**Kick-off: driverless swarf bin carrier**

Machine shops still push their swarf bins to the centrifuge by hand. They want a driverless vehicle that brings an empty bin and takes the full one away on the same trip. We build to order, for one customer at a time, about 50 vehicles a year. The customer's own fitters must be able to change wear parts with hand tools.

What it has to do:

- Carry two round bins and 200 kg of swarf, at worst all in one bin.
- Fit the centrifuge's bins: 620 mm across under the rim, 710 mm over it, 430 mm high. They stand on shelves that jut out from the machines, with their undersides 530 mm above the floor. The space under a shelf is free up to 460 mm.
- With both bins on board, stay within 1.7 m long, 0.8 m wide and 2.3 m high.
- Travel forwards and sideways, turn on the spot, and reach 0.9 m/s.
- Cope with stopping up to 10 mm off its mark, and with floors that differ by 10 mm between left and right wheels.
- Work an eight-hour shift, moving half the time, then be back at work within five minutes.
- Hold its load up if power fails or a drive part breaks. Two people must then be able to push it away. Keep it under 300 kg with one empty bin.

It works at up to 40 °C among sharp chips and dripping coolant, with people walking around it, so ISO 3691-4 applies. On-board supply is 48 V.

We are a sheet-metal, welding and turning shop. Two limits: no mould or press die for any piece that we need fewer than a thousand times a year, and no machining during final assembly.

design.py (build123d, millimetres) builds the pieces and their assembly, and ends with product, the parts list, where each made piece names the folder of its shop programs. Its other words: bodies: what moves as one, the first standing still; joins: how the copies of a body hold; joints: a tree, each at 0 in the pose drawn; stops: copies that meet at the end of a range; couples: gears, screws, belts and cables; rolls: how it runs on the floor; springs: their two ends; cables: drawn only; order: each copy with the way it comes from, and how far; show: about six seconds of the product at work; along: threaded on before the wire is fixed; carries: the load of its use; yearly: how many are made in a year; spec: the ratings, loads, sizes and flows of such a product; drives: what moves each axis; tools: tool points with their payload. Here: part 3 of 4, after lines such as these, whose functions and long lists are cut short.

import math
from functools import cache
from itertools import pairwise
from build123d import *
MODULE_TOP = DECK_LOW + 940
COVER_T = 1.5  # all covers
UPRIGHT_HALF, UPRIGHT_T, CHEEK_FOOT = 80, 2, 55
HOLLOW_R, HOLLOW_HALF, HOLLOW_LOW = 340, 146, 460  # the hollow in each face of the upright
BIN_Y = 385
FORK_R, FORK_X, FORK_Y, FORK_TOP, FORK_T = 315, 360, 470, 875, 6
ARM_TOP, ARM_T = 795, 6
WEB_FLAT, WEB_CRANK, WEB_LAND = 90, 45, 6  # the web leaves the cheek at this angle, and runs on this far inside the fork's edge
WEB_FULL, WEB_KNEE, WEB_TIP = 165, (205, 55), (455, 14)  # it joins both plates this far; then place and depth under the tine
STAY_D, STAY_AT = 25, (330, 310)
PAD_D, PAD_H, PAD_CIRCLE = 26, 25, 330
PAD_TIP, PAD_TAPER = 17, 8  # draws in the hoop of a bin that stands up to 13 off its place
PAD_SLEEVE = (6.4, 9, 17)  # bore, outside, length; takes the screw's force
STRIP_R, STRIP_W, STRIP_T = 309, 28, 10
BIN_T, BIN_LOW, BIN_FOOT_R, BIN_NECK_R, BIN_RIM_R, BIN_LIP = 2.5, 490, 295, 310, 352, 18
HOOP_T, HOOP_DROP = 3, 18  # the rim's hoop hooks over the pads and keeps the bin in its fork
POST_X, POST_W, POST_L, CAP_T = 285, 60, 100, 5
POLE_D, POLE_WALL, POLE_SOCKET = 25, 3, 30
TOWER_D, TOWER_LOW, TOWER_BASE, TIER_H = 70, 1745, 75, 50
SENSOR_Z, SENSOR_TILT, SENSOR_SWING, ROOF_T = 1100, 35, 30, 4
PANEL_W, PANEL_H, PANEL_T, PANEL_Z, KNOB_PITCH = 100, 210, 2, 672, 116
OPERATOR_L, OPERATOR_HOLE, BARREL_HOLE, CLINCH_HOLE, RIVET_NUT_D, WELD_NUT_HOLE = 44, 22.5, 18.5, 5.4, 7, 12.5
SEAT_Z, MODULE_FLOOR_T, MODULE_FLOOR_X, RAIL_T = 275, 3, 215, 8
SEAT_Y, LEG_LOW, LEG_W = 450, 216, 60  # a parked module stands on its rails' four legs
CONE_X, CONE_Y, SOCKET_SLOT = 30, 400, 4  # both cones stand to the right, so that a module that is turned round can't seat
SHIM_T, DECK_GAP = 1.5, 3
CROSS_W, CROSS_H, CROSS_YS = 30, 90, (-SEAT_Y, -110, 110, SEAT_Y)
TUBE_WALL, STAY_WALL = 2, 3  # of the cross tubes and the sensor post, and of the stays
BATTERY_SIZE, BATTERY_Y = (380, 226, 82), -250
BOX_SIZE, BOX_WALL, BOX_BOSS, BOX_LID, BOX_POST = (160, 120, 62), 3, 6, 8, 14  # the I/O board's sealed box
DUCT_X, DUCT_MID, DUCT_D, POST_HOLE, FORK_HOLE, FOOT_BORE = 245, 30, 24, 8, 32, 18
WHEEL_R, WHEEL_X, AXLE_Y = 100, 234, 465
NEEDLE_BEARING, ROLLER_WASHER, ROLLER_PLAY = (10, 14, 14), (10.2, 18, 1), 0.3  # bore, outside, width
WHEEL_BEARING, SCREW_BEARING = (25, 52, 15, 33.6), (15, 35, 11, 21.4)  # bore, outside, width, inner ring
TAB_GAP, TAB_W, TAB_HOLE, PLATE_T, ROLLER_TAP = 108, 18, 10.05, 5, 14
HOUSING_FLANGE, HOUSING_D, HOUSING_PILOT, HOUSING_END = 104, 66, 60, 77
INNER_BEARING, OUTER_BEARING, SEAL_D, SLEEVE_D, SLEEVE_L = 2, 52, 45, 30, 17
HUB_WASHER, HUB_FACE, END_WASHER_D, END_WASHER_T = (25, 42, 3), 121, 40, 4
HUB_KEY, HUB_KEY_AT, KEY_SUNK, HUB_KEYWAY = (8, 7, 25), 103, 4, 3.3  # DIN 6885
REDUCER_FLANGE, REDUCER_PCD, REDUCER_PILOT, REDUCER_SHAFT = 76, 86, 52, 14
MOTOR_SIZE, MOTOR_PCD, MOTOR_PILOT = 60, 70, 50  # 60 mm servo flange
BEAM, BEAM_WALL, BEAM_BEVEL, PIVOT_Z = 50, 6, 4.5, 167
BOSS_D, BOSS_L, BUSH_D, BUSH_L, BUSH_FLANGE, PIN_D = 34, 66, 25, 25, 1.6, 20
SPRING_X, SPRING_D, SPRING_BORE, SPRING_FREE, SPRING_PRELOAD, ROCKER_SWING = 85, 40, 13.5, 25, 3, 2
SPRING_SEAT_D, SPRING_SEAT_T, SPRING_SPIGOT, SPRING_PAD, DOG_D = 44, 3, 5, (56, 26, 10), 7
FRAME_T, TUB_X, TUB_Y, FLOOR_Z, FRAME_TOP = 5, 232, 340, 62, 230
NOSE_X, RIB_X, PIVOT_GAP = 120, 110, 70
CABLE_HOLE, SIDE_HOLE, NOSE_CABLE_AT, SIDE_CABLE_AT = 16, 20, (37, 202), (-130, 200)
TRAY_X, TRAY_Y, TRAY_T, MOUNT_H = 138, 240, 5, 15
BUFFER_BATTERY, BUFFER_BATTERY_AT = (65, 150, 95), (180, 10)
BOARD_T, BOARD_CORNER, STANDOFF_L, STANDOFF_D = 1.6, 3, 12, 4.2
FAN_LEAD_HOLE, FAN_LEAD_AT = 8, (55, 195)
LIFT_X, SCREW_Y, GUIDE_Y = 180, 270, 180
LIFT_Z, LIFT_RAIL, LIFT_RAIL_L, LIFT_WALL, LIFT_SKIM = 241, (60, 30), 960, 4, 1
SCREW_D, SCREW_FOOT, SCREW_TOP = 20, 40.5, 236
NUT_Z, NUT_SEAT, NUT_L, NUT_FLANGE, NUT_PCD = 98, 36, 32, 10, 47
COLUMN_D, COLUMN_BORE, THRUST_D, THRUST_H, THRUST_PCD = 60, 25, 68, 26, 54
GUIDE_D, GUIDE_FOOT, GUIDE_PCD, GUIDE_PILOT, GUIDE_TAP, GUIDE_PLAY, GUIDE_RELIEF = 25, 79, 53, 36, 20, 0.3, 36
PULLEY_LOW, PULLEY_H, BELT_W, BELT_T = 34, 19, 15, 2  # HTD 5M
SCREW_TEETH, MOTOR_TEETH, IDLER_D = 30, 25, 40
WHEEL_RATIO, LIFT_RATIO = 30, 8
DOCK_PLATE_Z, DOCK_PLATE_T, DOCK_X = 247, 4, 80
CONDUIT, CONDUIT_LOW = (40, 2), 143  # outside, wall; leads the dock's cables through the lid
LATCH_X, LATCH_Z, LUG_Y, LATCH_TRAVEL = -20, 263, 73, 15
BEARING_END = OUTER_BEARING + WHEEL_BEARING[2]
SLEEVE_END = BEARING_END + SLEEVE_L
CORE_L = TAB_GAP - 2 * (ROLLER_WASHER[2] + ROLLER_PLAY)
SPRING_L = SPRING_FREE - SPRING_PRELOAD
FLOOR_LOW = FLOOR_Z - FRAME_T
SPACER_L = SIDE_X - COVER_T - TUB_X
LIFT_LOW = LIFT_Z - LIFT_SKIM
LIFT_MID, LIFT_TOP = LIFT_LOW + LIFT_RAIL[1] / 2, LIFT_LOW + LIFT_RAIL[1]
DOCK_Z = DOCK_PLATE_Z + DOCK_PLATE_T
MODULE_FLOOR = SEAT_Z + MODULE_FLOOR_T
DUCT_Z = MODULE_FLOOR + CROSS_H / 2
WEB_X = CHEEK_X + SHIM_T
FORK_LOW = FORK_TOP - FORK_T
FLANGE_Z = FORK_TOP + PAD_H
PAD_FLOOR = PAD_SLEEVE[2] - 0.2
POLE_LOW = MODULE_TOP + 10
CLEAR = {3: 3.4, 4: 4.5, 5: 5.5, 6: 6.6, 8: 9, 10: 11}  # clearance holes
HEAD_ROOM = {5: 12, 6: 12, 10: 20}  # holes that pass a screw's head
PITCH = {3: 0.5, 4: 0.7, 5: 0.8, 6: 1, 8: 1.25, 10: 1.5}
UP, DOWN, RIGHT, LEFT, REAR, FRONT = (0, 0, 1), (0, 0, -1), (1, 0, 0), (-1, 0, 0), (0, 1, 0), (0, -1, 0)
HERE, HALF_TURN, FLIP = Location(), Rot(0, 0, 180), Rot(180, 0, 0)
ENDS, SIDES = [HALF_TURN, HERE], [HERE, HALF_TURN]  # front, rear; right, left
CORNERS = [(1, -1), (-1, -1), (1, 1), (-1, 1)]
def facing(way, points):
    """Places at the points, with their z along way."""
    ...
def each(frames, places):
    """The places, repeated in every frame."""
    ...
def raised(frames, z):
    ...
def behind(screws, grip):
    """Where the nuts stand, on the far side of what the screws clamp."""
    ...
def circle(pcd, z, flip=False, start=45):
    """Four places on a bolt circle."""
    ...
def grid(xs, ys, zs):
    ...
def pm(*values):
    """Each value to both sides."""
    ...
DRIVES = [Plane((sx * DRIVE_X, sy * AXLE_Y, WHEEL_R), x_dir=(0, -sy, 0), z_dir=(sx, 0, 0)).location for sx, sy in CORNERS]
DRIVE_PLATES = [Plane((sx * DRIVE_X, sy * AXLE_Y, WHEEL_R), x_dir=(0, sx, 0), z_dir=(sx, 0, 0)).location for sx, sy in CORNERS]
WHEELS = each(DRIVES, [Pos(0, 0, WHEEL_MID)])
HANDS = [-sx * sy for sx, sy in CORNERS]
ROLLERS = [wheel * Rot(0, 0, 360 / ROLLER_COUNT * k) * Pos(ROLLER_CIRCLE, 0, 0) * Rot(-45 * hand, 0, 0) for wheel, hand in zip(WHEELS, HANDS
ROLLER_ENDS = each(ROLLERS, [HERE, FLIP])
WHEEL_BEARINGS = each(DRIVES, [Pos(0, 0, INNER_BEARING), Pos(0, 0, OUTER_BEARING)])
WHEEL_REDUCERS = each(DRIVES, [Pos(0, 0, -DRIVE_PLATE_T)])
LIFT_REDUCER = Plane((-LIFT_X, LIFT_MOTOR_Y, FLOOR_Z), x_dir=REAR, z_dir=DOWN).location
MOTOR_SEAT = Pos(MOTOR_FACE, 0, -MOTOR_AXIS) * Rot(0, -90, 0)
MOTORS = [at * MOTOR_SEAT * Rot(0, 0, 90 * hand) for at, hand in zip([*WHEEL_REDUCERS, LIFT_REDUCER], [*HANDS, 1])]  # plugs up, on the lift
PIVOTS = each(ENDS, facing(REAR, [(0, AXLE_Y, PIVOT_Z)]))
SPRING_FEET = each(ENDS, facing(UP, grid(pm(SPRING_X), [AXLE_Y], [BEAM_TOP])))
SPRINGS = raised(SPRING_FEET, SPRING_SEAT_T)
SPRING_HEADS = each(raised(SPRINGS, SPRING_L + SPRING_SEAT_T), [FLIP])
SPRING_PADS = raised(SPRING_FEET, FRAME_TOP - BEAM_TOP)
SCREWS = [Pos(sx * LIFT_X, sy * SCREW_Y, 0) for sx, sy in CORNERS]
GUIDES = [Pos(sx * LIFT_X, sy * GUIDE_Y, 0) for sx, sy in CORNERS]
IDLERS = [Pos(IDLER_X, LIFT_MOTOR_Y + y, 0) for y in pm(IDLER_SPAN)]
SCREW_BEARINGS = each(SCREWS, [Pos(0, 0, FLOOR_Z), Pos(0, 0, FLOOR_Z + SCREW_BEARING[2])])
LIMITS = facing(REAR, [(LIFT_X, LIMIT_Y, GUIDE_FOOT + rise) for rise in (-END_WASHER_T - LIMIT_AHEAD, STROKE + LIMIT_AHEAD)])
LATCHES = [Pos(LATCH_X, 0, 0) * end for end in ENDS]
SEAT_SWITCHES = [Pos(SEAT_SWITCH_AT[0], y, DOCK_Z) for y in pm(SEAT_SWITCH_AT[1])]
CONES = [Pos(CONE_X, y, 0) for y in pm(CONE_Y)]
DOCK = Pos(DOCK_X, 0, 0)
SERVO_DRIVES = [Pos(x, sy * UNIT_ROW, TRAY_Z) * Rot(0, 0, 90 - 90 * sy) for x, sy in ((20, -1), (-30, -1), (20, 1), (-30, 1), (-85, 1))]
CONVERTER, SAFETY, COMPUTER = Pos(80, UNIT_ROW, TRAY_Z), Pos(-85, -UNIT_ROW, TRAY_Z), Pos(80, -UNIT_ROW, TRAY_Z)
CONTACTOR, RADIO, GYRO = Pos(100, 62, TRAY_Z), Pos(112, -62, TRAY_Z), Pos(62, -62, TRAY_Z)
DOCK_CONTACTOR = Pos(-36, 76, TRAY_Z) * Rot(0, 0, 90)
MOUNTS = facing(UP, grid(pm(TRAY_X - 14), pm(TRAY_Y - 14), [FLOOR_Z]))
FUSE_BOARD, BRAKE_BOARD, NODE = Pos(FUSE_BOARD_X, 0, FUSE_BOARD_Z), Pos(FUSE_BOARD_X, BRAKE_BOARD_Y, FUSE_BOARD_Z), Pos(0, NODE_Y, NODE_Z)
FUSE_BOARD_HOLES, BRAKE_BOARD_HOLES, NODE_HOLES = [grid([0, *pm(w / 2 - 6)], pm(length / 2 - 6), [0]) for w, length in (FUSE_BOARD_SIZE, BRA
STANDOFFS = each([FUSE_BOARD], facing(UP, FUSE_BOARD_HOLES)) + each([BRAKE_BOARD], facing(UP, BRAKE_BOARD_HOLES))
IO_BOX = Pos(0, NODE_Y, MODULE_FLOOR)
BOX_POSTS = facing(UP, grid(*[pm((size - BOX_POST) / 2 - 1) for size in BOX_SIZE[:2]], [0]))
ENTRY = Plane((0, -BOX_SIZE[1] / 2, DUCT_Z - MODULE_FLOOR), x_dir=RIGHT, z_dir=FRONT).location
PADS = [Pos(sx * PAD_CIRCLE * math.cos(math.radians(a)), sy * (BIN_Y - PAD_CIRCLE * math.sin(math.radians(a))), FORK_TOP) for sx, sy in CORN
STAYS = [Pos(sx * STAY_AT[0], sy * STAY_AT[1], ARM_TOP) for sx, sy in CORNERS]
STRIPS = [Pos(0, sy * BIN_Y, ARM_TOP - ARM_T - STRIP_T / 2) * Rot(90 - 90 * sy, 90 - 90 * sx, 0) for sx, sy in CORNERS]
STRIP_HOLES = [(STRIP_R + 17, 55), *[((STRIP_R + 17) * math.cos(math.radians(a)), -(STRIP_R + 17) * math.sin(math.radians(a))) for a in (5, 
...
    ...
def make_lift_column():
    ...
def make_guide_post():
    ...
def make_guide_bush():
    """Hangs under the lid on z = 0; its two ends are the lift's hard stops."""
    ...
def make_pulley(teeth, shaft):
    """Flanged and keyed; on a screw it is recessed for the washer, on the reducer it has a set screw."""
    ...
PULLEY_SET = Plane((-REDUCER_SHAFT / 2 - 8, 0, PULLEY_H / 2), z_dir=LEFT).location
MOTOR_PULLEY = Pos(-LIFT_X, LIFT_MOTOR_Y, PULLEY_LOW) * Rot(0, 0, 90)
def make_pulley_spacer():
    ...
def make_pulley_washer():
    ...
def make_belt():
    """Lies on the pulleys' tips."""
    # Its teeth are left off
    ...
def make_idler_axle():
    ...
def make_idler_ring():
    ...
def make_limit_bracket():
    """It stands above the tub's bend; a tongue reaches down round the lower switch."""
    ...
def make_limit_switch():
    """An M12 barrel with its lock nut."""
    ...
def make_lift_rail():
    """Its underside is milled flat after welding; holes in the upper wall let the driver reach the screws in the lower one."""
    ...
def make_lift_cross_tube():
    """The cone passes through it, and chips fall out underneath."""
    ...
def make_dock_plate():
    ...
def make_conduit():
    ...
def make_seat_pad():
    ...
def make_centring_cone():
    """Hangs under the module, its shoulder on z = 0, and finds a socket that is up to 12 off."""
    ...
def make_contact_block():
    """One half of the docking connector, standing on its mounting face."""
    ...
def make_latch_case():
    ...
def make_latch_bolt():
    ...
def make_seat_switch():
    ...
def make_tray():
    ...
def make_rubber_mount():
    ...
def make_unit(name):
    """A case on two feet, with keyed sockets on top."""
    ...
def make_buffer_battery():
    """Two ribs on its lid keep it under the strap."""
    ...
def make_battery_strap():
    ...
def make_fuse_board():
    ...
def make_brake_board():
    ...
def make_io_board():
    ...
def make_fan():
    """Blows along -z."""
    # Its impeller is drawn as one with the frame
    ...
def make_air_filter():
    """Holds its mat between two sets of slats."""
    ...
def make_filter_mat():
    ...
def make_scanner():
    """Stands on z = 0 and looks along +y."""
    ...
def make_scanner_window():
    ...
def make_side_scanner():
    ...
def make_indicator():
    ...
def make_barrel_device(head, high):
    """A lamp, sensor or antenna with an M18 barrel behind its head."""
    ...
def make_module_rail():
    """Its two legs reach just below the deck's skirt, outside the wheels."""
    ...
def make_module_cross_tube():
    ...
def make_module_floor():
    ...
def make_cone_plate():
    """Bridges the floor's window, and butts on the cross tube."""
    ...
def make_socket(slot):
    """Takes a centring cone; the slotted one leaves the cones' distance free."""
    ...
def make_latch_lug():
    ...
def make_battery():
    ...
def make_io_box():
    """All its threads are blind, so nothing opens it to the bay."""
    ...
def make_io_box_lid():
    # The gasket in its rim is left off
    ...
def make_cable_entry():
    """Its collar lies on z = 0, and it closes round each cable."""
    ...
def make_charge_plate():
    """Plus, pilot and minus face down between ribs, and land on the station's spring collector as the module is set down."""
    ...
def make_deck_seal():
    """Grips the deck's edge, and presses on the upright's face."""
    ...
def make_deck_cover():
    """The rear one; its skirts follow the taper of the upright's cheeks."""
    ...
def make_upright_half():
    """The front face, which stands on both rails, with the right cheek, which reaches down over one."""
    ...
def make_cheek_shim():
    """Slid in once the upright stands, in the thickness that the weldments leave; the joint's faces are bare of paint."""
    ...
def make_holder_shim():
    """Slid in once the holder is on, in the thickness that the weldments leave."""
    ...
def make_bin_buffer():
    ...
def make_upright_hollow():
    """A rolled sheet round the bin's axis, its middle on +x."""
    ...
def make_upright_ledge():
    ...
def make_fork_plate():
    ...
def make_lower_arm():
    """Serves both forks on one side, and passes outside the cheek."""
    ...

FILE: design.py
@cache
def make_holder_web():
    """Joins fork plate and lower arm, and runs on as a rib under both tines of its side, out to their last pads; the full bin then puts about 40 MPa on the welds."""
    root, edge, (tip, tip_depth), (knee, knee_depth) = WEB_X + ARM_T, FORK_X - WEB_LAND, WEB_TIP, WEB_KNEE
    half = [(root, WEB_FLAT), (edge, WEB_FLAT + (edge - root) / math.tan(math.radians(WEB_CRANK))), (edge, tip)]
    with BuildPart() as part:
        extrude(folded(Plane.XY.offset(ARM_TOP), ARM_T, *[(x, -y) for x, y in half[::-1]], *half), FORK_LOW - ARM_TOP, dir=UP)
        for end in (1, -1):
            with BuildSketch(Plane.YZ.offset(edge)) as taper:
                Polygon((end * WEB_FULL, ARM_TOP), (end * knee, FORK_LOW - knee_depth), (end * tip, FORK_LOW - tip_depth), (end * tip, ARM_TOP), align=None)
                fillet(taper.vertices().sort_by_distance((end * knee, FORK_LOW - knee_depth))[0], knee_depth)
            extrude(amount=-ARM_T, mode=Mode.SUBTRACT)
        drill(CLEAR[10], HOLDER_SCREWS)
    return part.part


def make_holder_stay():
    return make_ring(STAY_D - 2 * STAY_WALL, STAY_D, FORK_LOW - ARM_TOP)


@cache
def make_bin_pad():
    with BuildPart() as part:
        revolve(outline(Plane.XZ, (0, 0), (PAD_D / 2, 0), (PAD_D / 2, PAD_H - PAD_TAPER), (PAD_TIP / 2, PAD_H), (0, PAD_H)), Axis.Z)
        bore(PAD_SLEEVE[1] + 0.1, 0, PAD_H)
        bore(HEAD_ROOM[6], PAD_FLOOR, PAD_H)
    return part.part


@cache
def make_wear_strip():
    """Steadies the bin's wall; its origin is the bin's axis."""
    tip = FORK_Y - BIN_Y - 10
    with BuildPart() as part:
        revolve(oblong(Plane.XZ.rotated((0, 0, -40)), (STRIP_R, STRIP_R + STRIP_W), pm(STRIP_T / 2)), Axis.Z, 40)
        extrude(outline(Plane.XY, (STRIP_R, 0), (STRIP_R + STRIP_W, 0), (STRIP_R + STRIP_W, tip), (STRIP_R + 14, tip), (STRIP_R, tip - 30)), STRIP_T / 2, both=True)
        drill(CLEAR[5], [Pos(x, y, 0) for x, y in STRIP_HOLES])
    return part.part


BIN_PATH = [(0, 0), (BIN_FOOT_R, 0), (BIN_NECK_R, FLANGE_Z - BIN_LOW), (BIN_RIM_R, FLANGE_Z - BIN_LOW), (BIN_RIM_R, FLANGE_Z - BIN_LOW + BIN_LIP)]  # its outside
BIN_CORNER = 6


@cache
def make_bin():
    with BuildPart() as part:
        revolve(folded(Plane.XZ, BIN_T, *BIN_PATH, radius=BIN_CORNER), Axis.Z)
    return part.part


def make_bin_hoop():
    return make_ring(2 * BIN_RIM_R, 2 * (BIN_RIM_R + HOOP_T), HOOP_DROP + BIN_LIP)


@cache
def make_control_panel():
    with BuildPart() as part:
        block(pm(PANEL_W / 2), pm(PANEL_H / 2), (0, PANEL_T), corner=6)
        drill(OPERATOR_HOLE, [Pos(0, y, 0) for y in pm(KNOB_PITCH / 2)])
        drill(CLEAR[4], PANEL_SCREWS)
    return part.part


@cache
def make_operator(kind):
    """A one-piece 22 mm panel device, its collar on z = 0 and its plugs at the back."""
    with BuildPart() as part:
        rod(22, -OPERATOR_L, 0)
        if kind == "stop":
            revolve(outline(Plane.XZ, (0, 0), (15, 0), (15, 8), (11, 8), (11, 16), (20, 18), (20, 26), (14, 31), (0, 32)), Axis.Z)
        elif kind == "switch":
            block(pm(25), pm(25), (0, 6), corner=5)
            rod(36, 6, 14)
            block(pm(5), pm(20), (14, 30), corner=4)
        elif kind == "selector":
            rod(30, 0, 8)
            block(pm(3), pm(12), (8, 24), corner=2)
        else:
            rod(30, 0, 8)
            rod(22, 8, 11)
    return part.part


# ================================================================ Sensor post and signal tower
@cache
def make_sensor_post():
    with BuildPart() as part:
        extrude(box_section(Plane.XY.offset(FORK_TOP).shift_origin((POST_X, 0, FORK_TOP)), POST_W, POST_L, TUBE_WALL), MODULE_TOP - CAP_T - FORK_TOP)
        drill(RIVET_NUT_D, each(SENSOR_BRACKETS, SENSOR_BRACKET_SCREWS), 10)
        drill(POST_HOLE, POST_GROMMETS)
    return part.part


@cache
def make_post_cap():
    with BuildPart() as part:
        block(pm(POST_W / 2), pm(POST_L / 2), (-CAP_T, 0), corner=2 * TUBE_WALL)
        drill(DUCT_D, [HERE])
        drill(5, FOOT_SCREWS)
    return part.part


FOOT_H = POLE_LOW - MODULE_TOP + POLE_SOCKET
FOOT_SET = Plane((POLE_D / 2 + 6, 0, FOOT_H - 12), z_dir=RIGHT).location
TOWER_SET = Plane((POLE_D / 2 + 6, 0, 14), z_dir=RIGHT).location


@cache
def make_pole_foot():
    with BuildPart() as part:
        rod(58, 0, 6)
        rod(36, 6, FOOT_H)
        bore(POLE_D + 0.2, FOOT_H - POLE_SOCKET, FOOT_H)
        bore(FOOT_BORE, 0, FOOT_H)  # keeps the tower's cable off the cap's cut edge
        lead_in(part, 0.8, (36, FOOT_H), (58, 6), (POLE_D + 0.2, FOOT_H), (FOOT_BORE, 0))
        drill(CLEAR[5], FOOT_SCREWS, 6)
        drill(5, [FOOT_SET], 8)
    return part.part


def make_pole():
    return make_ring(POLE_D - 2 * POLE_WALL, POLE_D, TOWER_LOW + POLE_SOCKET - POLE_LOW)


@cache
def make_tower_base():
    """Blends the tiers into the pole."""
    with BuildPart() as part:
        with BuildSketch(Plane.XZ):
            with BuildLine():
                Polyline((TOWER_D / 2, TOWER_BASE - 5), (TOWER_D / 2, TOWER_BASE), (0, TOWER_BASE), (0, 0), (POLE_D / 2 + 2.5, 0))
                TangentArc((TOWER_D / 2, TOWER_BASE - 5), (POLE_D / 2 + 2.5, 0), tangent=(0, -1))
            make_face()
        revolve(axis=Axis.Z)
        bore(POLE_D + 0.2, 0, POLE_SOCKET)
        drill(5, [TOWER_SET], 9)
    return part.part


@cache
def make_tower_lamps():
    with BuildPart() as part:
        rod(TOWER_D - 4, 0, 3 * TIER_H)
        for tier in range(3):
            rod(TOWER_D, tier * TIER_H + 3, (tier + 1) * TIER_H)
        lead_in(part, 3, (TOWER_D, 3 * TIER_H))
    return part.part


@cache
def make_sensor_bracket():
    """Its roof aims the level sensor into the bin."""
    tip = (ROOF * Pos(0, 26, 0)).position
    with BuildPart() as part:
        extrude(folded(Plane.YZ, ROOF_T, (-22, 0), (15, 0), (tip.Y, tip.Z)), 24, both=True)
        drill(CLEAR[5], SENSOR_BRACKET_SCREWS, 6)
        drill(CLEAR[4], SENSOR_SCREWS, 6)
    return part.part


@cache
def make_level_sensor():
    with BuildPart() as part:
        block(pm(22), pm(22), (0, 44), corner=5)
        rod(30, 44, 50)
        drill(4, facing(UP, grid(pm(14), [0], [0])), 9)
    return part.part


# ================================================================ Assembly
def plates(hand):
    return each([wheel for wheel, its in zip(WHEELS, HANDS) if its == hand], [HERE, FLIP])


POST_TOP, TOWER = Pos(POST_X, 0, MODULE_TOP), Pos(POST_X, 0, TOWER_LOW)

if __name__ == "__main__":
    assembly = Compound(children=[
        # Base frame
        HERE * make_tub(),  # Tub-1
        *[at * make_nose() for at in ENDS],  # Nose
        *[at * make_nose_rib() for at in each(ENDS, [Pos(RIB_X, 0, 0), Pos(-RIB_X - FRAME_T, 0, 0)])],  # Nose rib
        *[at * make_pivot_plate() for at in ENDS],  # Pivot plate
        *[at * make_lid_lug() for at in LID_LUGS],  # Lid lug
        *[at * make_brush() for at in each(ENDS, [Pos(x, 0, 0) for x in pm(BRUSH_X)])],  # Chip brush
        *[at * make_button_screw(5, 8) for at in each(ENDS, BRUSH_SCREWS)],  # Brush screw
        *[at * make_grommet(CABLE_HOLE, FRAME_T) for at in NOSE_GROMMETS],  # Nose grommet
        *[at * make_grommet(SIDE_HOLE, FRAME_T) for at in TUB_GROMMETS],  # Tub grommet
        # Axles
        *[at * make_axle_beam() for at in each(ENDS, [Pos(0, AXLE_Y, PIVOT_Z)])],  # Axle beam
        *[at * make_drive_plate() for at in DRIVE_PLATES],  # Drive plate
        *[at * make_pivot_boss() for at in PIVOTS],  # Pivot boss
        *[at * make_pivot_bush() for at in each(PIVOTS, raised([HERE, FLIP], BOSS_L / 2))],  # Pivot bush
        *[at * make_pivot_pin() for at in each(ENDS, [Plane((0, AXLE_Y, PIVOT_Z), x_dir=UP, z_dir=REAR).location])],  # Pivot pin
        *[at * make_keeper() for at in ENDS],  # Keeper
        *[at * make_button_screw(5, 10) for at in each(ENDS, KEEPER_SCREWS)],  # Keeper screw
        *[at * make_ring(SPRING_BORE, SPRING_D, SPRING_L) for at in SPRINGS],  # Rocker spring
        *[at * make_spring_seat() for at in SPRING_FEET + SPRING_HEADS],  # Spring seat
        *[at * make_button_screw(6, 16) for at in raised(SPRING_FEET, SPRING_SEAT_T + SPRING_SPIGOT)],  # Seat screw
        *[at * make_spring_pad() for at in SPRING_PADS],  # Spring pad
        *[at * make_dog_screw(10, 35) for at in each(SPRING_HEADS, [FLIP])],  # Preload screw
        *[at * make_nut(10, 16, 5) for at in raised(SPRING_PADS, SPRING_PAD[2])],  # Preload nut
        # Wheel drives
        *[at * make_bearing_housing() for at in DRIVES],  # Bearing housing
        *[at * make_cap_screw(8, 30) for at in each(DRIVES, HOUSING_SCREWS)],  # Housing screw
        *[at * make_wheel_shaft() for at in DRIVES],  # Wheel shaft
        *[at * make_inner_ring(WHEEL_BEARING) for at in WHEEL_BEARINGS],  # Wheel bearing inner
        *[at * make_outer_ring(WHEEL_BEARING) for at in WHEEL_BEARINGS],  # Wheel bearing outer
        *[at * make_bearing_spacer() for at in raised(DRIVES, INNER_BEARING + WHEEL_BEARING[2])],  # Bearing spacer

        *[at * make_retaining_ring() for at in raised(WHEEL_REDUCERS, 4)],  # Retaining ring
        *[at * make_ring(WHEEL_BEARING[0], SLEEVE_D, SLEEVE_L, 0.5) for at in raised(DRIVES, BEARING_END)],  # Seal sleeve
        *[at * make_ring(SLEEVE_D, SEAL_D, 7, 0.5) for at in raised(DRIVES, HOUSING_END - 7)],  # Lip seal
        *[at * make_ring(*HUB_WASHER) for at in raised(DRIVES, SLEEVE_END)],  # Hub washer
        *[at * make_key(*HUB_KEY) for at in each(DRIVES, [Pos(WHEEL_BEARING[0] / 2 - KEY_SUNK, 0, HUB_KEY_AT)])],  # Hub key
        *[at * make_reducer_case() for at in WHEEL_REDUCERS],  # Wheel reducer
        *[at * make_reducer_output() for at in WHEEL_REDUCERS],  # Wheel reducer output
        *[at * make_reducer_input() for at in MOTORS[:4]],  # Wheel reducer input
        *[at * make_motor() for at in MOTORS],  # Motor
        *[at * make_motor_rotor() for at in MOTORS],  # Motor rotor
        *[at * make_motor_brake() for at in MOTORS],  # Motor brake
        *[at * make_motor_encoder() for at in MOTORS],  # Motor encoder
        *[at * make_cap_screw(5, 16) for at in each(MOTORS, MOTOR_SCREWS)],  # Motor screw
        # Wheels
        *[at * make_hub() for at in WHEELS],  # Hub
        *[at * make_wheel_plate(1) for at in plates(1)],  # Right wheel plate
        *[at * make_wheel_plate(-1) for at in plates(-1)],  # Left wheel plate
        *[at * make_button_screw(6, 16) for at in each(WHEELS, WHEEL_SCREWS)],  # Wheel screw
        *[at * make_end_washer() for at in raised(DRIVES, HUB_FACE) + raised(GUIDES, GUIDE_FOOT - END_WASHER_T) + raised(CONES, MODULE_FLOOR + RAIL_T)],  # End washer
        *[at * make_button_screw(10, 20) for at in raised(DRIVES, HUB_FACE + END_WASHER_T) + each(raised(GUIDES, GUIDE_FOOT - END_WASHER_T), [FLIP])],  # End screw
        *[at * make_roller_core() for at in ROLLERS],  # Roller core
        *[at * make_roller_tread() for at in ROLLERS],  # Roller tread
        *[at * make_needle_bearing() for at in raised(ROLLER_ENDS, CORE_L / 2 - NEEDLE_BEARING[2] - 0.3)],  # Roller bearing
        *[at * make_roller_pin() for at in ROLLERS],  # Roller pin
        *[at * make_ring(*ROLLER_WASHER) for at in raised(ROLLER_ENDS, TAB_GAP / 2 - ROLLER_WASHER[2])],  # Roller washer
        *[at * make_flange_screw() for at in raised(ROLLER_ENDS, TAB_GAP / 2 + PLATE_T)],  # Roller screw
        # Lift
        *[at * make_thrust_housing() for at in raised(SCREWS, FLOOR_Z)],  # Thrust housing
        *[at * make_button_screw(6, 16) for at in each(SCREWS, THRUST_SCREWS)],  # Thrust screw
        *[at * make_inner_ring(SCREW_BEARING) for at in SCREW_BEARINGS],  # Screw bearing inner
        *[at * make_outer_ring(SCREW_BEARING) for at in SCREW_BEARINGS],  # Screw bearing outer
        *[at * make_lead_screw() for at in SCREWS],  # Lead screw
        *[at * make_lead_nut() for at in raised(SCREWS, NUT_Z)],  # Lead nut
        *[at * make_safety_nut() for at in raised(SCREWS, NUT_Z + NUT_L)],  # Safety nut
        *[at * make_shoulder_screw() for at in each(SCREWS, NUT_SCREWS)],  # Shoulder screw
        *[at * make_lift_column() for at in raised(SCREWS, NUT_Z + NUT_FLANGE)],  # Lift column
        *[at * make_cap_screw(6, 16) for at in each(SCREWS, COLUMN_SCREWS)],  # Column screw
        *[at * make_pulley_spacer() for at in raised(SCREWS, PULLEY_LOW + PULLEY_H)],  # Pulley spacer
        *[at * make_key(*PULLEY_KEY) for at in each(SCREWS, [PULLEY_KEY_AT])],  # Pulley key
        *[at * make_pulley(SCREW_TEETH, SCREW_BEARING[0]) for at in raised(SCREWS, PULLEY_LOW)],  # Screw pulley
        *[at * make_pulley_washer() for at in raised(SCREWS, PULLEY_WASHER_Z)],  # Pulley washer
        *[at * make_button_screw(6, 16) for at in each(raised(SCREWS, PULLEY_WASHER_Z), [FLIP])],  # Pulley screw
        LIFT_REDUCER * make_reducer_case(),  # Lift reducer-1
        LIFT_REDUCER * make_reducer_output(),  # Lift reducer output-1
        MOTORS[4] * make_reducer_input(),  # Lift reducer input-1
        *[at * make_button_screw(8, 16) for at in LIFT_REDUCER_SCREWS],  # Reducer screw
        MOTOR_PULLEY * make_pulley(MOTOR_TEETH, REDUCER_SHAFT),  # Motor pulley-1
        MOTOR_PULLEY * PULLEY_SET * make_set_screw(4, 8),  # Pulley set screw-1
        *[at * make_idler_axle() for at in IDLERS],  # Idler axle
        *[at * make_idler_ring() for at in raised(IDLERS, PULLEY_LOW + 1)],  # Idler
        *[at * make_ring(8.4, 16, 1.6) for at in raised(IDLERS, FLOOR_Z)],  # Idler washer
        *[at * make_cap_screw(8, 20) for at in raised(IDLERS, FLOOR_Z + 1.6)],  # Idler screw
        Pos(0, 0, PULLEY_LOW + 2) * make_belt(),  # Belt-1
        HERE * make_limit_bracket(),  # Limit bracket-1
        *[at * make_button_screw(5, 8) for at in LIMIT_SCREWS],  # Limit bracket screw
        *[at * make_limit_switch() for at in LIMITS],  # Limit switch
        *[at * make_guide_bush() for at in raised(GUIDES, FRAME_TOP)],  # Guide bush
        *[at * make_button_screw(5, 16) for at in each(GUIDES, GUIDE_SCREWS)],  # Guide screw
        *[at * make_guide_post() for at in raised(GUIDES, GUIDE_FOOT)],  # Guide post
        *[at * make_cap_screw(10, 20) for at in raised(GUIDES, LIFT_LOW + LIFT_WALL)],  # Post screw
        *[at * make_lift_rail() for at in each(SIDES, [Pos(LIFT_X, 0, LIFT_MID)])],  # Lift rail
        *[Pos(0, y, LIFT_MID) * make_lift_cross_tube() for y in pm(CONE_Y)],  # Lift cross tube
        HERE * make_dock_plate(),  # Dock plate-1
        DOCK * Pos(0, 0, CONDUIT_LOW) * make_conduit(),  # Conduit-1
        DOCK * Pos(0, 0, CONDUIT_LOW) * FLIP * make_grommet(CONDUIT[0] - 2 * CONDUIT[1], 6),  # Conduit grommet-1
        *[Pos(sx * LIFT_X, sy * SEAT_Y, LIFT_TOP) * make_seat_pad() for sx, sy in CORNERS],  # Seat pad
        CONES[0] * Pos(0, 0, LIFT_TOP) * make_socket(0),  # Round socket-1
        CONES[1] * Pos(0, 0, LIFT_TOP) * make_socket(SOCKET_SLOT),  # Slotted socket-1
        *[at * make_button_screw(5, 8) for at in each(CONES, SOCKET_SCREWS)],  # Socket screw
        Pos(DOCK_X, 0, DOCK_Z) * make_contact_block(),  # Base contact block-1
        *[at * make_latch_case() for at in LATCHES],  # Latch
        *[at * make_latch_bolt() for at in LATCHES],  # Latch bolt
        *[at * make_seat_switch() for at in SEAT_SWITCHES],  # Seat switch
        *[at * make_button_screw(4, 10) for at in DOCK_SCREWS + LATCH_SCREWS + SEAT_SWITCH_SCREWS],  # Dock screw
        # Electrics of the base
        *[at * make_rubber_mount() for at in MOUNTS],  # Rubber mount
        HERE * make_tray(),  # Tray-1
        *[at * make_button_screw(5, 10) for at in raised(MOUNTS, MOUNT_H + TRAY_T)],  # Tray screw
        *[at * make_unit("Servo drive") for at in SERVO_DRIVES],  # Servo drive
        CONVERTER * make_unit("Converter"),  # Converter-1
        SAFETY * make_unit("Safety controller"),  # Safety controller-1
        COMPUTER * make_unit("Computer"),  # Computer-1
        CONTACTOR * make_unit("Contactor"),  # Contactor-1
        DOCK_CONTACTOR * make_unit("Dock contactor"),  # Dock contactor-1
        RADIO * make_unit("Radio"),  # Radio-1
        GYRO * make_unit("Inertial sensor"),  # Inertial sensor-1
        *[at * make_cap_screw(4, 8) for at in UNIT_SCREWS],  # Unit screw
        FUSE_BOARD * make_fuse_board(),  # Fuse board-1
        BRAKE_BOARD * make_brake_board(),  # Brake board-1
        *[at * make_ring(3, STANDOFF_D, STANDOFF_L) for at in raised(STANDOFFS, -STANDOFF_L)],  # Standoff
        *[at * make_cap_screw(3, 6) for at in raised(STANDOFFS + each([NODE], facing(UP, NODE_HOLES)), BOARD_T)],  # Board screw
        Pos(*BUFFER_BATTERY_AT, FLOOR_Z) * make_buffer_battery(),  # Buffer battery-1
        Pos(*BUFFER_BATTERY_AT, FLOOR_Z) * make_battery_strap(),  # Battery strap-1
        *[at * make_button_screw(5, 8) for at in STRAP_SCREWS],  # Strap screw
        *[at * make_scanner_bracket() for at in ENDS],  # Scanner bracket
        *[at * make_button_screw(5, 10) for at in each(ENDS, BRACKET_SCREWS)],  # Scanner bracket screw
        *[at * make_scanner() for at in SCANNERS],  # Safety scanner
        *[at * make_scanner_window() for at in SCANNERS],  # Scanner window
        *[at * make_button_screw(5, 12) for at in each(ENDS, SCANNER_SCREWS)],  # Scanner screw
        *[at * make_scanner_shelf() for at in SIDES],  # Scanner shelf
        *[at * make_button_screw(5, 10) for at in each(SIDES, SHELF_SCREWS)],  # Shelf screw
        *[at * make_side_scanner() for at in SIDE_SCANNERS],  # Side scanner
        *[at * make_button_screw(4, 12) for at in each(SIDE_SCANNERS, SIDE_SCANNER_SCREWS)],  # Side scanner screw
        VENTS[0] * make_fan(),  # Fan-1
        *[at * make_air_filter() for at in FILTERS],  # Air filter
        *[at * make_filter_mat() for at in FILTERS],  # Filter mat
        *[at * make_button_screw(4, 40) for at in each(FILTERS[:1], FILTER_SCREWS)],  # Fan screw
        *[at * make_button_screw(4, 16) for at in each(FILTERS[1:], FILTER_SCREWS)],  # Filter screw
        FAN_GROMMET * make_grommet(FAN_LEAD_HOLE, FRAME_T),  # Fan grommet-1
        # Covers of the base
        *[at * make_motor_guard() for at in ENDS],  # Motor guard
        *[at * make_button_screw(5, 8) for at in each(ENDS, GUARD_SCREWS)],  # Guard screw
        *[at * make_motor_seal() for at in ENDS],  # Motor seal
        HERE * make_belly_pan(),  # Belly pan-1
        HERE * make_lid(),  # Lid-1
        *[at * make_button_screw(5, 12) for at in ALL_LID_SCREWS],  # Lid screw
        *[at * make_wiper(COLUMN_D) for at in raised(SCREWS, FRAME_TOP)],  # Column wiper
        DOCK * Pos(0, 0, FRAME_TOP) * make_wiper(CONDUIT[0]),  # Conduit wiper-1
        *[at * make_column_keeper() for at in raised(SCREWS, FRAME_TOP)],  # Column keeper
        DOCK * Pos(0, 0, FRAME_TOP) * make_conduit_keeper(),  # Conduit keeper-1
        *[at * make_button_screw(4, 8) for at in WIPER_SCREWS],  # Wiper screw
        *[at * make_hatch_gasket() for at in ENDS],  # Hatch gasket
        *[at * make_hatch() for at in ENDS],  # Hatch
        *[at * make_nose_cover() for at in ENDS],  # Nose cover
        *[at * make_side_cover() for at in SIDES],  # Side cover
        *[at * make_cover_spacer() for at in SPACERS],  # Cover spacer
        *[at * make_button_screw(5, 8) for at in each(SIDES, PAN_SCREWS) + each(ENDS, HATCH_SCREWS) + each(ENDS, NOSE_COVER_SCREWS) + raised(SPACERS, SPACER_L + COVER_T)],  # Cover screw
        *[at * make_indicator() for at in INDICATORS],  # Indicator
        *[at * make_button_screw(4, 8) for at in each(INDICATORS, INDICATOR_SCREWS)],  # Indicator screw
        *[at * make_barrel_device(26, 6) for at in MARKERS],  # Marker lamp
        *[at * make_nut(18, 24, 4) for at in raised(MARKERS, -COVER_T - 4) + raised(PRESENCE, -UPRIGHT_T - 4) + raised(ANTENNAS, -COVER_T - 4)],  # Barrel nut
        *[at * make_barrel_device(44, 12) for at in ANTENNAS],  # Antenna
        NOSE_SWITCHES[0] * make_operator("selector"),  # Release switch-1
        NOSE_SWITCHES[1] * make_operator("selector"),  # Base switch-1
        # Module
        HERE * make_module_floor(),  # Module floor-1
        *[at * make_module_rail() for at in SIDES],  # Module rail
        *[Pos(0, y, DUCT_Z) * make_module_cross_tube() for y in CROSS_YS],  # Module cross tube
        *[at * make_grommet(DUCT_D, CROSS_W) for at in DUCT_GROMMETS],  # Duct grommet
        *[at * make_cone_plate() for at in raised(CONES, MODULE_FLOOR)],  # Cone plate
        *[at * FLIP * make_centring_cone() for at in raised(CONES, MODULE_FLOOR)],  # Centring cone
        *[at * make_button_screw(10, 20) for at in raised(CONES, MODULE_FLOOR + RAIL_T + END_WASHER_T)],  # Cone screw
        *[at * make_latch_lug() for at in LATCHES],  # Latch lug
        *[at * make_button_screw(5, 12) for at in each(LATCHES, LUG_SCREWS)],  # Lug screw
        Pos(DOCK_X, 0, SEAT_Z) * FLIP * make_contact_block(),  # Module contact block-1
        *[at * make_button_screw(4, 10) for at in CONTACT_SCREWS],  # Contact screw
        Pos(0, BATTERY_Y, MODULE_FLOOR) * make_battery(),  # Battery-1
        *[at * make_button_screw(6, 12) for at in BATTERY_SCREWS],  # Battery screw
        CHARGE_PLATE * make_charge_plate(),  # Charge plate-1
        *[at * make_cap_screw(5, 35) for at in each([CHARGE_PLATE], CHARGE_SCREWS)],  # Charge screw
        IO_BOX * make_io_box(),  # IO box-1
        *[at * make_button_screw(4, 10) for at in BOX_SCREWS],  # Box screw
        IO_BOX * ENTRY * make_cable_entry(),  # Cable entry-1
        NODE * make_io_board(),  # IO board-1
        IO_BOX * Pos(0, 0, BOX_SIZE[2]) * make_io_box_lid(),  # IO box lid-1
        *[at * make_button_screw(4, 16) for at in BOX_LID_SCREWS],  # Box lid screw
        *[at * make_deck_cover() for at in ENDS],  # Deck cover
        *[at * make_deck_seal() for at in ENDS],  # Deck seal
        *[at * make_button_screw(5, 10) for at in DECK_SCREWS],  # Deck screw
        *[at * make_upright_half() for at in SIDES],  # Upright half
        *[at * make_upright_hollow() for at in each(SIDES, [Pos(0, -BIN_Y, HOLLOW_LOW) * Rot(0, 0, 90)])],  # Upright hollow
        *[at * make_upright_ledge() for at in SIDES],  # Upright ledge
        *[at * make_weld_nut() for at in each(SIDES, behind(HOLDER_SCREWS, ARM_T + SHIM_T + UPRIGHT_T))],  # Weld nut
        *[at * make_clinch_nut() for at in each(PANELS, behind(PANEL_SCREWS, PANEL_T + UPRIGHT_T))],  # Clinch nut
        *[at * make_button_screw(10, 30) for at in each(SIDES, CHEEK_SCREWS)],  # Cheek screw
        *[at * make_ring(10.5, 20, 2) for at in CHEEK_WASHERS],  # Cheek washer
        *[at * make_nut(10, 16, 8.4, 3) for at in raised(CHEEK_WASHERS, 2)],  # Cheek nut
        *[at * make_cheek_shim() for at in SIDES],  # Cheek shim
        *[at * make_bin_buffer() for at in BIN_BUFFERS],  # Bin buffer
        *[at * make_nut(6, 10, 5.2, 1.8) for at in behind(BIN_BUFFERS, UPRIGHT_T)],  # Buffer nut
        *[at * make_barrel_device(26, 10) for at in PRESENCE],  # Presence sensor
        *[at * make_control_panel() for at in PANELS],  # Control panel
        *[at * make_button_screw(4, 6) for at in each(PANELS, PANEL_SCREWS)],  # Panel screw
        UPPER_KNOBS[0] * make_operator("switch"),  # Main switch-1
        UPPER_KNOBS[1] * make_operator("button"),  # Reset button-1
        *[at * make_operator("stop") for at in LOWER_KNOBS + NOSE_STOPS],  # Emergency stop
        *[at * make_nut(22, 27, 6) for at in raised(UPPER_KNOBS + LOWER_KNOBS, -PANEL_T - 6) + raised(NOSE_STOPS + NOSE_SWITCHES, -COVER_T - 6)],  # Ring nut
        HERE * make_fork_plate(),  # Fork plate-1
        *[at * make_lower_arm() for at in SIDES],  # Lower arm
        *[at * make_holder_web() for at in SIDES],  # Holder web
        *[at * make_holder_stay() for at in STAYS],  # Holder stay
        *[at * make_holder_shim() for at in SIDES],  # Holder shim
        *[at * make_button_screw(10, 20) for at in each(SIDES, HOLDER_SCREWS)],  # Holder screw
        *[at * make_bin_pad() for at in PADS],  # Bin pad
        *[at * make_ring(*PAD_SLEEVE) for at in PADS],  # Pad sleeve
        *[at * make_cap_screw(6, 25) for at in raised(PADS, PAD_SLEEVE[2])],  # Pad screw
        *[at * make_wear_strip() for at in STRIPS],  # Wear strip
        *[at * make_button_screw(5, 16) for at in STRIP_SCREWS],  # Strip screw
        HERE * make_sensor_post(),  # Sensor post-1
        POST_TOP * make_post_cap(),  # Post cap-1
        FORK_GROMMET * make_grommet(FORK_HOLE, FORK_T),  # Fork grommet-1
        *[at * make_ring(5, RIVET_NUT_D, 12) for at in each(SENSOR_BRACKETS, behind(SENSOR_BRACKET_SCREWS, ROOF_T))],  # Rivet nut
        *[at * make_grommet(POST_HOLE, TUBE_WALL) for at in POST_GROMMETS],  # Post grommet
        *[at * make_sensor_bracket() for at in SENSOR_BRACKETS],  # Sensor bracket
        *[at * make_button_screw(5, 16) for at in each(SENSOR_BRACKETS, SENSOR_BRACKET_SCREWS)],  # Sensor bracket screw
        *[at * make_level_sensor() for at in each(SENSOR_BRACKETS, raised([ROOF], ROOF_T))],  # Level sensor
        *[at * make_button_screw(4, 10) for at in each(SENSOR_BRACKETS, SENSOR_SCREWS)],  # Sensor screw
        POST_TOP * make_pole_foot(),  # Pole foot-1
        *[at * make_cap_screw(5, 12) for at in each([POST_TOP], FOOT_SCREWS)],  # Foot screw
        Pos(POST_X, 0, POLE_LOW) * make_pole(),  # Pole-1
        *[at * make_set_screw(5, 6) for at in (POST_TOP * FOOT_SET, TOWER * TOWER_SET)],  # Pole set screw
        TOWER * make_tower_base(),  # Tower base-1
        TOWER * Pos(0, 0, TOWER_BASE) * make_tower_lamps(),  # Tower lamps-1
        Pos(0, BIN_Y, BIN_LOW) * make_bin(),  # Bin-1
        Pos(0, BIN_Y, FLANGE_Z - HOOP_DROP) * make_bin_hoop(),  # Bin hoop-1
    ])


# ================================================================ Product
def some(name, group=0, count=1):
    """The copies of a piece in one of its groups of count."""
    return [f"{name}-{group * count + k + 1}" for k in range(count)]


def one(name, index=0):
    return f"{name}-{index + 1}"


def spot(at, x=0, y=0, z=0):
    return [round(value, 4) for value in (at * Pos(x, y, z)).position]


def way(at, x=0, y=0, z=1):
    return [round(value, 6) for value in (at * Pos(x, y, z)).position - at.position]


def threads(d, places, depth, pitch=None, male=False):
    """Threads that run from the places along their z."""
    return [{"male": male, "d": d, "pitch": pitch or PITCH[d], "from": spot(at), "to": spot(at, z=depth)} for at in places]


def bought(name, grams, finish, **more):
    return {"bought": name, "grams": grams, "finish": finish, **more}


S235, S355, DC01, C45, FREE_CUTTING, STAINLESS = "mild steel S235", "structural steel S355", "steel DC01", "steel C45", "free-cutting steel 11SMnPb30", "stainless steel 304"
AL_BAR, AL_TUBE, AL_SHEET, POM = "aluminium 6061-T6", "aluminium 6063-T6", "aluminium 5052-H32", "acetal (POM)"
GREEN, GREY, DARK, ZINC, BLACK = "#35c03c paint", "#5b6068 paint", "#2f3335 paint", "zinc steel", "black plastic"

MADE = {
    (S235, DARK): ["Tub", "Nose", "Nose rib", "Pivot plate", "Lid lug", "Pivot boss", "Lift rail", "Lift cross tube", "Dock plate", "Seat pad", "Scanner bracket", "Scanner shelf", "Spring pad"],
    (S355, "#4a544a zinc steel"): ["Right wheel plate", "Left wheel plate"],  # olive passivation
    (S235, ZINC): ["Keeper", "Limit bracket", "Latch lug", "Round socket", "Slotted socket"],
    (S235, GREY): ["Upright half", "Upright hollow", "Upright ledge", "Sensor post", "Post cap"],
    (S355, DARK): ["Axle beam", "Drive plate"],
    (S355, GREY): ["Fork plate", "Lower arm", "Holder web", "Holder stay"],
    (DC01, GREEN): ["Side cover"],
    (DC01, GREY): ["Nose cover"],
    (DC01, DARK): ["Belly pan"],
    (DC01, ZINC): ["Battery strap", "Motor guard"],
    (C45, "blackened steel"): ["Bearing housing"],
    ("alloy steel 42CrMo4", "blackened steel"): ["Wheel shaft", "Pivot pin", "Centring cone"],
    ("hardened shaft steel", "steel"): ["Guide post", "Roller pin"],
    (FREE_CUTTING, ZINC): ["Spring seat", "Bearing spacer", "Retaining ring", "End washer", "Pulley spacer", "Pulley washer"],
    (STAINLESS, "stainless steel"): ["Bin", "Bin hoop", "Sensor bracket", "Conduit", "Cheek shim", "Holder shim"],
    ("phosphor bronze", "bronze"): ["Pivot bush"],
    (AL_BAR, "aluminium"): ["Roller core", "Thrust housing", "Lift column", "Module rail", "Cone plate"],
    (AL_BAR, "dark grey anodised aluminium"): ["Hub"],
    (AL_BAR, "black anodised aluminium"): ["Pole foot"],
    (AL_TUBE, "aluminium"): ["Module cross tube", "Pole"],
    (AL_SHEET, "aluminium"): ["Lid", "Column keeper", "Conduit keeper", "Hatch", "Tray", "Module floor"],
    (AL_SHEET, GREEN): ["Deck cover"],
    (AL_SHEET, GREY): ["Control panel"],
    (POM, BLACK): ["Guide bush", "Bin pad", "Wear strip"],
    ("TPU", "#66676a plastic"): ["Roller tread"],
    ("foam", "black rubber"): ["Motor seal", "Hatch gasket"],  # closed-cell NBR, self-adhesive
    ("FR4", "green"): ["Fuse board", "Brake board", "IO board"],
}
# Screws into metal go in with medium threadlocker
STANDARD = {
    "ISO7380 M4x6": ["Panel screw"], "ISO7380 M4x8": ["Indicator screw", "Wiper screw"], "ISO7380 M4x10": ["Dock screw", "Contact screw", "Sensor screw", "Box screw"],
    "ISO7380 M4x12": ["Side scanner screw"], "ISO7380 M4x16": ["Filter screw", "Box lid screw"], "ISO7380 M4x40": ["Fan screw"],
    "ISO7380 M5x8": ["Brush screw", "Limit bracket screw", "Strap screw", "Cover screw", "Guard screw", "Socket screw"], "ISO7380 M5x10": ["Keeper screw", "Tray screw", "Scanner bracket screw", "Shelf screw", "Deck screw"],
    "ISO7380 M5x12": ["Scanner screw", "Lid screw", "Lug screw"], "ISO7380 M5x16": ["Guide screw", "Strip screw", "Sensor bracket screw"],
    "ISO7380 M6x12": ["Battery screw"], "ISO7380 M6x16": ["Wheel screw", "Thrust screw", "Pulley screw", "Seat screw"],
    "ISO7380 M8x16": ["Reducer screw"], "ISO7380 M10x20": ["End screw", "Holder screw", "Cone screw"], "ISO7380 M10x30": ["Cheek screw"],
    "ISO4762 M3x6": ["Board screw"], "ISO4762 M4x8": ["Unit screw"], "ISO4762 M5x12": ["Foot screw"], "ISO4762 M5x16": ["Motor screw"], "ISO4762 M5x35": ["Charge screw"],
    "ISO4762 M6x16": ["Column screw"], "ISO4762 M6x25": ["Pad screw"],
    "ISO4762 M8x20": ["Idler screw"], "ISO4762 M8x30": ["Housing screw"], "ISO4762 M10x20": ["Post screw"],
    "ISO4026 M4x8": ["Pulley set screw"], "ISO4026 M5x6": ["Pole set screw"], "ISO7040 M6": ["Buffer nut"], "ISO7040 M10": ["Cheek nut"], "ISO4035 M10": ["Preload nut"], "ISO7089 M8": ["Idler washer"],
    "ISO7089 M10": ["Cheek washer"], "STANDOFF M3x12": ["Standoff"], "CLINCH M4": ["Clinch nut"], "BEARING 6205": ["Wheel bearing inner", "Wheel bearing outer"],
}
MOTOR = "servo motor 48 V 400 W 3000 rpm, 60 mm flange, with 24 V spring-applied brake and two-channel multi-turn encoder"
WHEEL_REDUCER, LIFT_GEARBOX = [f"right-angle planetary reducer {ratio}:1, size 60, 44 N m" for ratio in (WHEEL_RATIO, LIFT_RATIO)]
LEAD_SCREW, THRUST_BEARING = "trapezoidal lead screw Tr 20 x 4 with greased, flanged bronze nut and safety nut, both threaded in one pass, end machined", "angular-contact ball bearing 7202 2RS"
IDLER, LATCH, SCANNER = "belt idler 40 x 18 with sealed ball bearing", f"solenoid locking bolt 24 V 8 W, spring-closed, {LATCH_TRAVEL} mm stroke", "safety laser scanner 24 V 6 W, 270 degrees"
TOWER_UNIT, FILTER = "signal tower 70 mm, three LED tiers 24 V 2 W", "fan filter 120 x 120 with an exchangeable G3 mat"
REDUCER_THREADS = threads(8, circle(REDUCER_PCD, 0, flip=True), 12) + threads(5, each([MOTOR_SEAT], circle(MOTOR_PCD, 0)), 12)
CONTACT_THREADS = threads(4, facing(UP, grid([0], pm(36), [0])), 9)
BARREL, OPERATOR = threads(18, [FLIP], 22, 1, male=True), threads(22, [FLIP], OPERATOR_L, 1.5, male=True)
BOUGHT = {
    "Motor": bought(MOTOR, 700, "black paint"), "Motor rotor": bought(MOTOR, 300, "steel"), "Motor brake": bought(MOTOR, 400, "black paint"), "Motor encoder": bought(MOTOR, 100, BLACK),
    "Wheel reducer": bought(WHEEL_REDUCER, 1500, "aluminium", threads=REDUCER_THREADS), "Wheel reducer output": bought(WHEEL_REDUCER, 400, "steel"), "Wheel reducer input": bought(WHEEL_REDUCER, 100, "steel"),
    "Lift reducer": bought(LIFT_GEARBOX, 1300, "aluminium", threads=REDUCER_THREADS), "Lift reducer output": bought(LIFT_GEARBOX, 350, "steel"), "Lift reducer input": bought(LIFT_GEARBOX, 100, "steel"),
    "Seal sleeve": bought("hardened and ground inner ring IR 25 x 30 x 17", 28, "steel", material="bearing steel 100Cr6"),
    "Lip seal": bought("shaft lip seal 30 x 45 x 7 NBR", 12, "black rubber", material="rubber NBR"),
    "Hub key": bought("parallel key DIN 6885 A 8 x 7 x 25", 10, "steel", material=C45), "Pulley key": bought("parallel key DIN 6885 A 5 x 5 x 10", 2, "steel", material=C45),
    "Hub washer": bought("hardened and ground shaft washer WS 81105, 25 x 42 x 3", 21, "steel", material="bearing steel 100Cr6"),
    "Rocker spring": bought(f"polyurethane compression spring 40 x 13.5, 80 Shore A, free length {SPRING_FREE}, 490 N/mm", 34, "yellow plastic", material="TPU"),
    "Preload screw": bought("set screw with dog point ISO 4028 M10 x 35", 16, "blackened steel", material="bolt steel 23MnB4", threads=threads(10, [HERE], 30, male=True)),
    "Shoulder screw": bought("shoulder screw ISO 7379 6 x 10, M5", 6, "blackened steel", material="bolt steel 23MnB4", threads=threads(5, [Pos(0, 0, -NUT_FLANGE) * FLIP], 9.5, male=True)),
    "Bin buffer": bought("rubber buffer 25 x 40 with M6 stud", 35, "black rubber", material="rubber NBR", threads=threads(6, [FLIP], 12, male=True)),
    "Column wiper": bought("rod wiper 60 x 68 x 4 NBR", 6, "black rubber", material="rubber NBR"), "Conduit wiper": bought("rod wiper 40 x 48 x 4 NBR", 4, "black rubber", material="rubber NBR"),
    "Deck seal": bought("push-on edge seal for 1.5 mm sheet, NBR, cut to 594", 30, "black rubber", material="rubber NBR"),
    "Rubber mount": bought("rubber mount 15 x 15, M5 male and female", 8, "black rubber", material="rubber NR", threads=threads(5, [FLIP], 6, male=True) + threads(5, [Pos(0, 0, MOUNT_H) * FLIP], 7)),
    **{f"{name} grommet": bought(f"push-in cable grommet for a {hole} mm hole", grams, "black rubber", material="rubber EPDM") for name, hole, grams in (("Nose", CABLE_HOLE, 1), ("Tub", SIDE_HOLE, 1), ("Duct", DUCT_D, 3), ("Fork", FORK_HOLE, 2), ("Post", POST_HOLE, 1), ("Fan", FAN_LEAD_HOLE, 1), ("Conduit", CONDUIT[0] - 2 * CONDUIT[1], 2))},
    "Weld nut": bought("hexagon weld nut DIN 929 M10", 10, "steel", material=S235, threads=threads(10, [HERE], 8)),
    "Rivet nut": bought("blind rivet nut M5 x 12, flush head", 2, ZINC, material="cold-heading steel C10C", threads=threads(5, [HERE], 12)),
    "Pad sleeve": bought("spacer sleeve 6.4 x 9 x 17", 4, ZINC, material=FREE_CUTTING),
    "Chip brush": bought("strip brush 96 mm, nylon bristles on a flat back", 35, BLACK),
    "Lead screw": bought(LEAD_SCREW, 370, "steel", material=C45, threads=threads(6, [Pos(0, 0, SCREW_FOOT)], 16)), "Lead nut": bought(LEAD_SCREW, 300, "bronze", material="phosphor bronze"),
    "Safety nut": bought(LEAD_SCREW, 118, "bronze", material="phosphor bronze"),
    "Roller bearing": bought("drawn-cup needle bearing HK 1014 2RS, 10 x 14 x 14", 5, "steel", material="bearing steel 100Cr6"),
    "Roller screw": bought("flanged button head screw ISO 7380-2 M6 x 12", 4, ZINC, material="bolt steel 23MnB4", threads=threads(6, [FLIP], 12, male=True)),
    "Roller washer": bought("self-lubricating polymer thrust washer 10 x 18 x 1", 0.3, "grey plastic", material="PA6-GF30"),
    "Screw bearing inner": bought(THRUST_BEARING, 15, "steel"), "Screw bearing outer": bought(THRUST_BEARING, 32, "steel"),
    "Screw pulley": bought("toothed pulley HTD 30-5M-15, bore 15 with keyway", 75, "aluminium"),
    "Motor pulley": bought("toothed pulley HTD 25-5M-15, bore 14 with keyway", 55, "aluminium", threads=threads(4, [PULLEY_SET * Pos(0, 0, -8)], 10)),
    "Belt": bought("toothed belt HTD 2050-5M-15", 120, "black rubber", material="rubber CR", flexible=True),
    "Idler axle": bought(IDLER, 50, "steel", threads=threads(8, [Pos(0, 0, FLOOR_LOW) * FLIP], 24)), "Idler": bought(IDLER, 90, "steel"),
    "Limit switch": bought("inductive proximity switch M12 x 1, flush, 24 V, 4 mm range", 25, "steel", threads=threads(12, [Pos(0, 0, 3) * FLIP], 15, 1, male=True)),
    "Seat switch": bought("inductive safety switch 24 V, block form, two antivalent outputs, 5 mm on aluminium", 25, BLACK, threads=threads(4, facing(UP, grid(pm(9), [0], [0])), 9)),
    "Latch": bought(LATCH, 140, ZINC, threads=threads(4, facing(UP, grid(pm(10), [42], [DOCK_Z])), 9)), "Latch bolt": bought(LATCH, 20, "steel"),
    "Base contact block": bought("docking connector, floating spring pins, 2 x 60 A, 12 signals and a short pilot pin", 130, BLACK, threads=CONTACT_THREADS),
    "Module contact block": bought("docking connector, gold-plated pads, 2 x 60 A, 12 signals and a pilot pad", 110, BLACK, threads=CONTACT_THREADS),
    "Servo drive": bought("servo drive 48 V (18 to 60 V) 10 A, 20 A peak, CANopen Safety, with safe speed, safe stop 1, safe torque off and brake output", 350, "aluminium"),
    "Converter": bought("DC converter 48 V (18 to 75 V) to 24 V 150 W with ten fused outlets", 450, "aluminium"),
    "Safety controller": bought("safety controller 24 V 5 W, CANopen Safety master", 400, "yellow plastic"),
    "Computer": bought("fanless navigation computer 24 V 20 W", 700, "black paint"),
    "Contactor": bought("DC contactor 48 V 60 A with precharge, 24 V coil with diode", 220, BLACK),
    "Dock contactor": bought("DC contactor 48 V 60 A, two poles, with precharge, 36 to 60 V coil with diode", 260, BLACK),
    "Antenna": bought("WLAN puck antenna 2.4 and 5 GHz, M18 stud", 40, "#5b6068 plastic", threads=BARREL),
    "Radio": bought("WLAN client 24 V 3 W with two antenna sockets", 90, "grey plastic"), "Inertial sensor": bought("inertial sensor 24 V 1 W, CAN", 50, "aluminium"),
    "Buffer battery": bought("LiFePO4 battery 24 V 6 Ah (20 to 29 V), 15 A, with a 2 A charger for 36 to 60 V on its own inlet, protection, thermistor, wake input and an unswitched outlet fused at 3 A", 1600, BLACK),
    "Battery": bought("lithium-ion battery pack 48 V 42 Ah 2.0 kWh in an aluminium case, with management board, protection, wake input, thermistors, 40 A outlet fuse, 2 A auxiliary fuse and 30 A charge fuse", 12000, "black paint", threads=threads(6, facing(UP, grid(pm(120), pm(90), [0])), 14)),
    "IO box": bought("die-cast aluminium box 160 x 120 x 70, IP66, with board bosses and a cut-out for the cable entry", 480, "aluminium",
                     threads=threads(4, BOX_POSTS + behind(BOX_POSTS, -BOX_SIZE[2]), 10) + threads(3, behind(facing(UP, NODE_HOLES), -BOX_WALL - BOX_BOSS), BOX_BOSS)),
    "IO box lid": bought("die-cast aluminium lid 160 x 120 with NBR gasket, IP66", 180, "aluminium"),
    "Cable entry": bought("push-in membrane entry plate for nine cables, IP66", 20, "black rubber", material="rubber NBR"),
    "Charge plate": bought("charging contact plate 60 V 40 A, two pads and a pilot pad", 230, BLACK),
    "Safety scanner": bought(SCANNER, 740, "#c9a62a paint", threads=threads(5, facing(UP, grid(pm(25), [0], [0])), 10)), "Scanner window": bought(SCANNER, 60, BLACK),
    "Side scanner": bought("compact safety laser scanner 24 V 4 W, 270 degrees", 250, BLACK, threads=threads(4, behind(SIDE_SCANNER_SCREWS, FRAME_T), 10)),
    "Fan": bought("fan 24 V 5 W, 120 x 120 x 25, 150 m3/h in free air, potted to IP68", 180, BLACK),
    "Air filter": bought(FILTER, 35, BLACK), "Filter mat": bought(FILTER, 5, "white felt", material="felt"),
    "Cover spacer": bought("hexagon spacer M5 x 55, male and female", 20, ZINC, threads=threads(5, [FLIP], 7, male=True) + threads(5, [Pos(0, 0, SPACER_L) * FLIP], 12)),
    "Indicator": bought("LED indicator strip 24 V 2 W, amber and red", 30, "#ff9a55 plastic", threads=threads(4, facing(UP, grid(pm(35), [0], [0])), 8)),
    "Marker lamp": bought("LED marker lamp M18, 24 V 0.5 W, white", 15, "white plastic", threads=BARREL),
    "Presence sensor": bought("diffuse optical sensor M18, 24 V", 25, BLACK, threads=BARREL),
    "Barrel nut": bought("thin nut M18 x 1", 7, "steel", threads=threads(18, [HERE], 4, 1)),
    "Level sensor": bought("optical level sensor 24 V 2 W, 0.1 to 2 m, 0 to 10 V", 130, BLACK, threads=threads(4, facing(UP, grid(pm(14), [0], [0])), 9)),
    "Main switch": bought("rotary key switch 22 mm, two poles, 24 V 2 A", 45, BLACK, threads=OPERATOR), "Reset button": bought("push button 22 mm, 24 V 2 A", 20, "blue plastic", threads=OPERATOR),
    "Base switch": bought("key switch 22 mm, off, on and a sprung reset position, three poles, 24 V 2 A", 45, BLACK, threads=OPERATOR),
    "Release switch": bought("selector switch 22 mm, three positions, two poles, 24 V 3 A", 30, BLACK, threads=OPERATOR),
    "Emergency stop": bought("emergency stop button 22 mm, two channels, 24 V 2 A", 60, "#8c1616 plastic", threads=OPERATOR),
    "Ring nut": bought("ring nut M22 x 1.5", 4, BLACK, threads=threads(22, [HERE], 6, 1.5)),
    "Tower base": bought(TOWER_UNIT, 110, BLACK, threads=threads(5, [TOWER_SET * Pos(0, 0, -6)], 9)), "Tower lamps": bought(TOWER_UNIT, 210, "#8c1616 plastic"),
}
pieces = {name: {"folder": name.lower().replace(" ", "_"), "material": material, "finish": finish} for (material, finish), names in MADE.items() for name in names}
pieces |= {name: {"bought": standard} for standard, names in STANDARD.items() for name in names} | BOUGHT

WHEEL_NAMES = ["front right wheel", "front left wheel", "rear right wheel", "rear left wheel"]
WHEEL_PLATES = [some("Right wheel plate", 0, 2), some("Left wheel plate", 0, 2), some("Left wheel plate", 1, 2), some("Right wheel plate", 1, 2)]
MOTOR_PARTS = ("Motor", "Motor rotor", "Motor brake", "Motor encoder")
REDUCER_PARTS = ("Wheel reducer", "Wheel reducer output", "Wheel reducer input")
ROCKERS = ["front rocker", "rear rocker"]
bodies, joins, joints, couples, drives, stops, springs = {"frame": ["Tub-1"]}, [], [], [], [], [], []


def join(kind, first, *others):
    joins.extend([first, other, kind] for other in others)


def hinge(name, on, at, copies, **more):
    bodies[name] = copies
    joints.append({"name": name, "type": "hinge", "on": on, "moves": name, "at": spot(at), "axis": way(at), **more})


def every(**counts):
    return [copy for name, count in counts.items() for copy in some(name.replace("_", " "), 0, count)]


# Frame and axles: MAG fillet welds
join("weld", "Tub-1", *some("Lid lug", 0, len(LID_LUGS)))
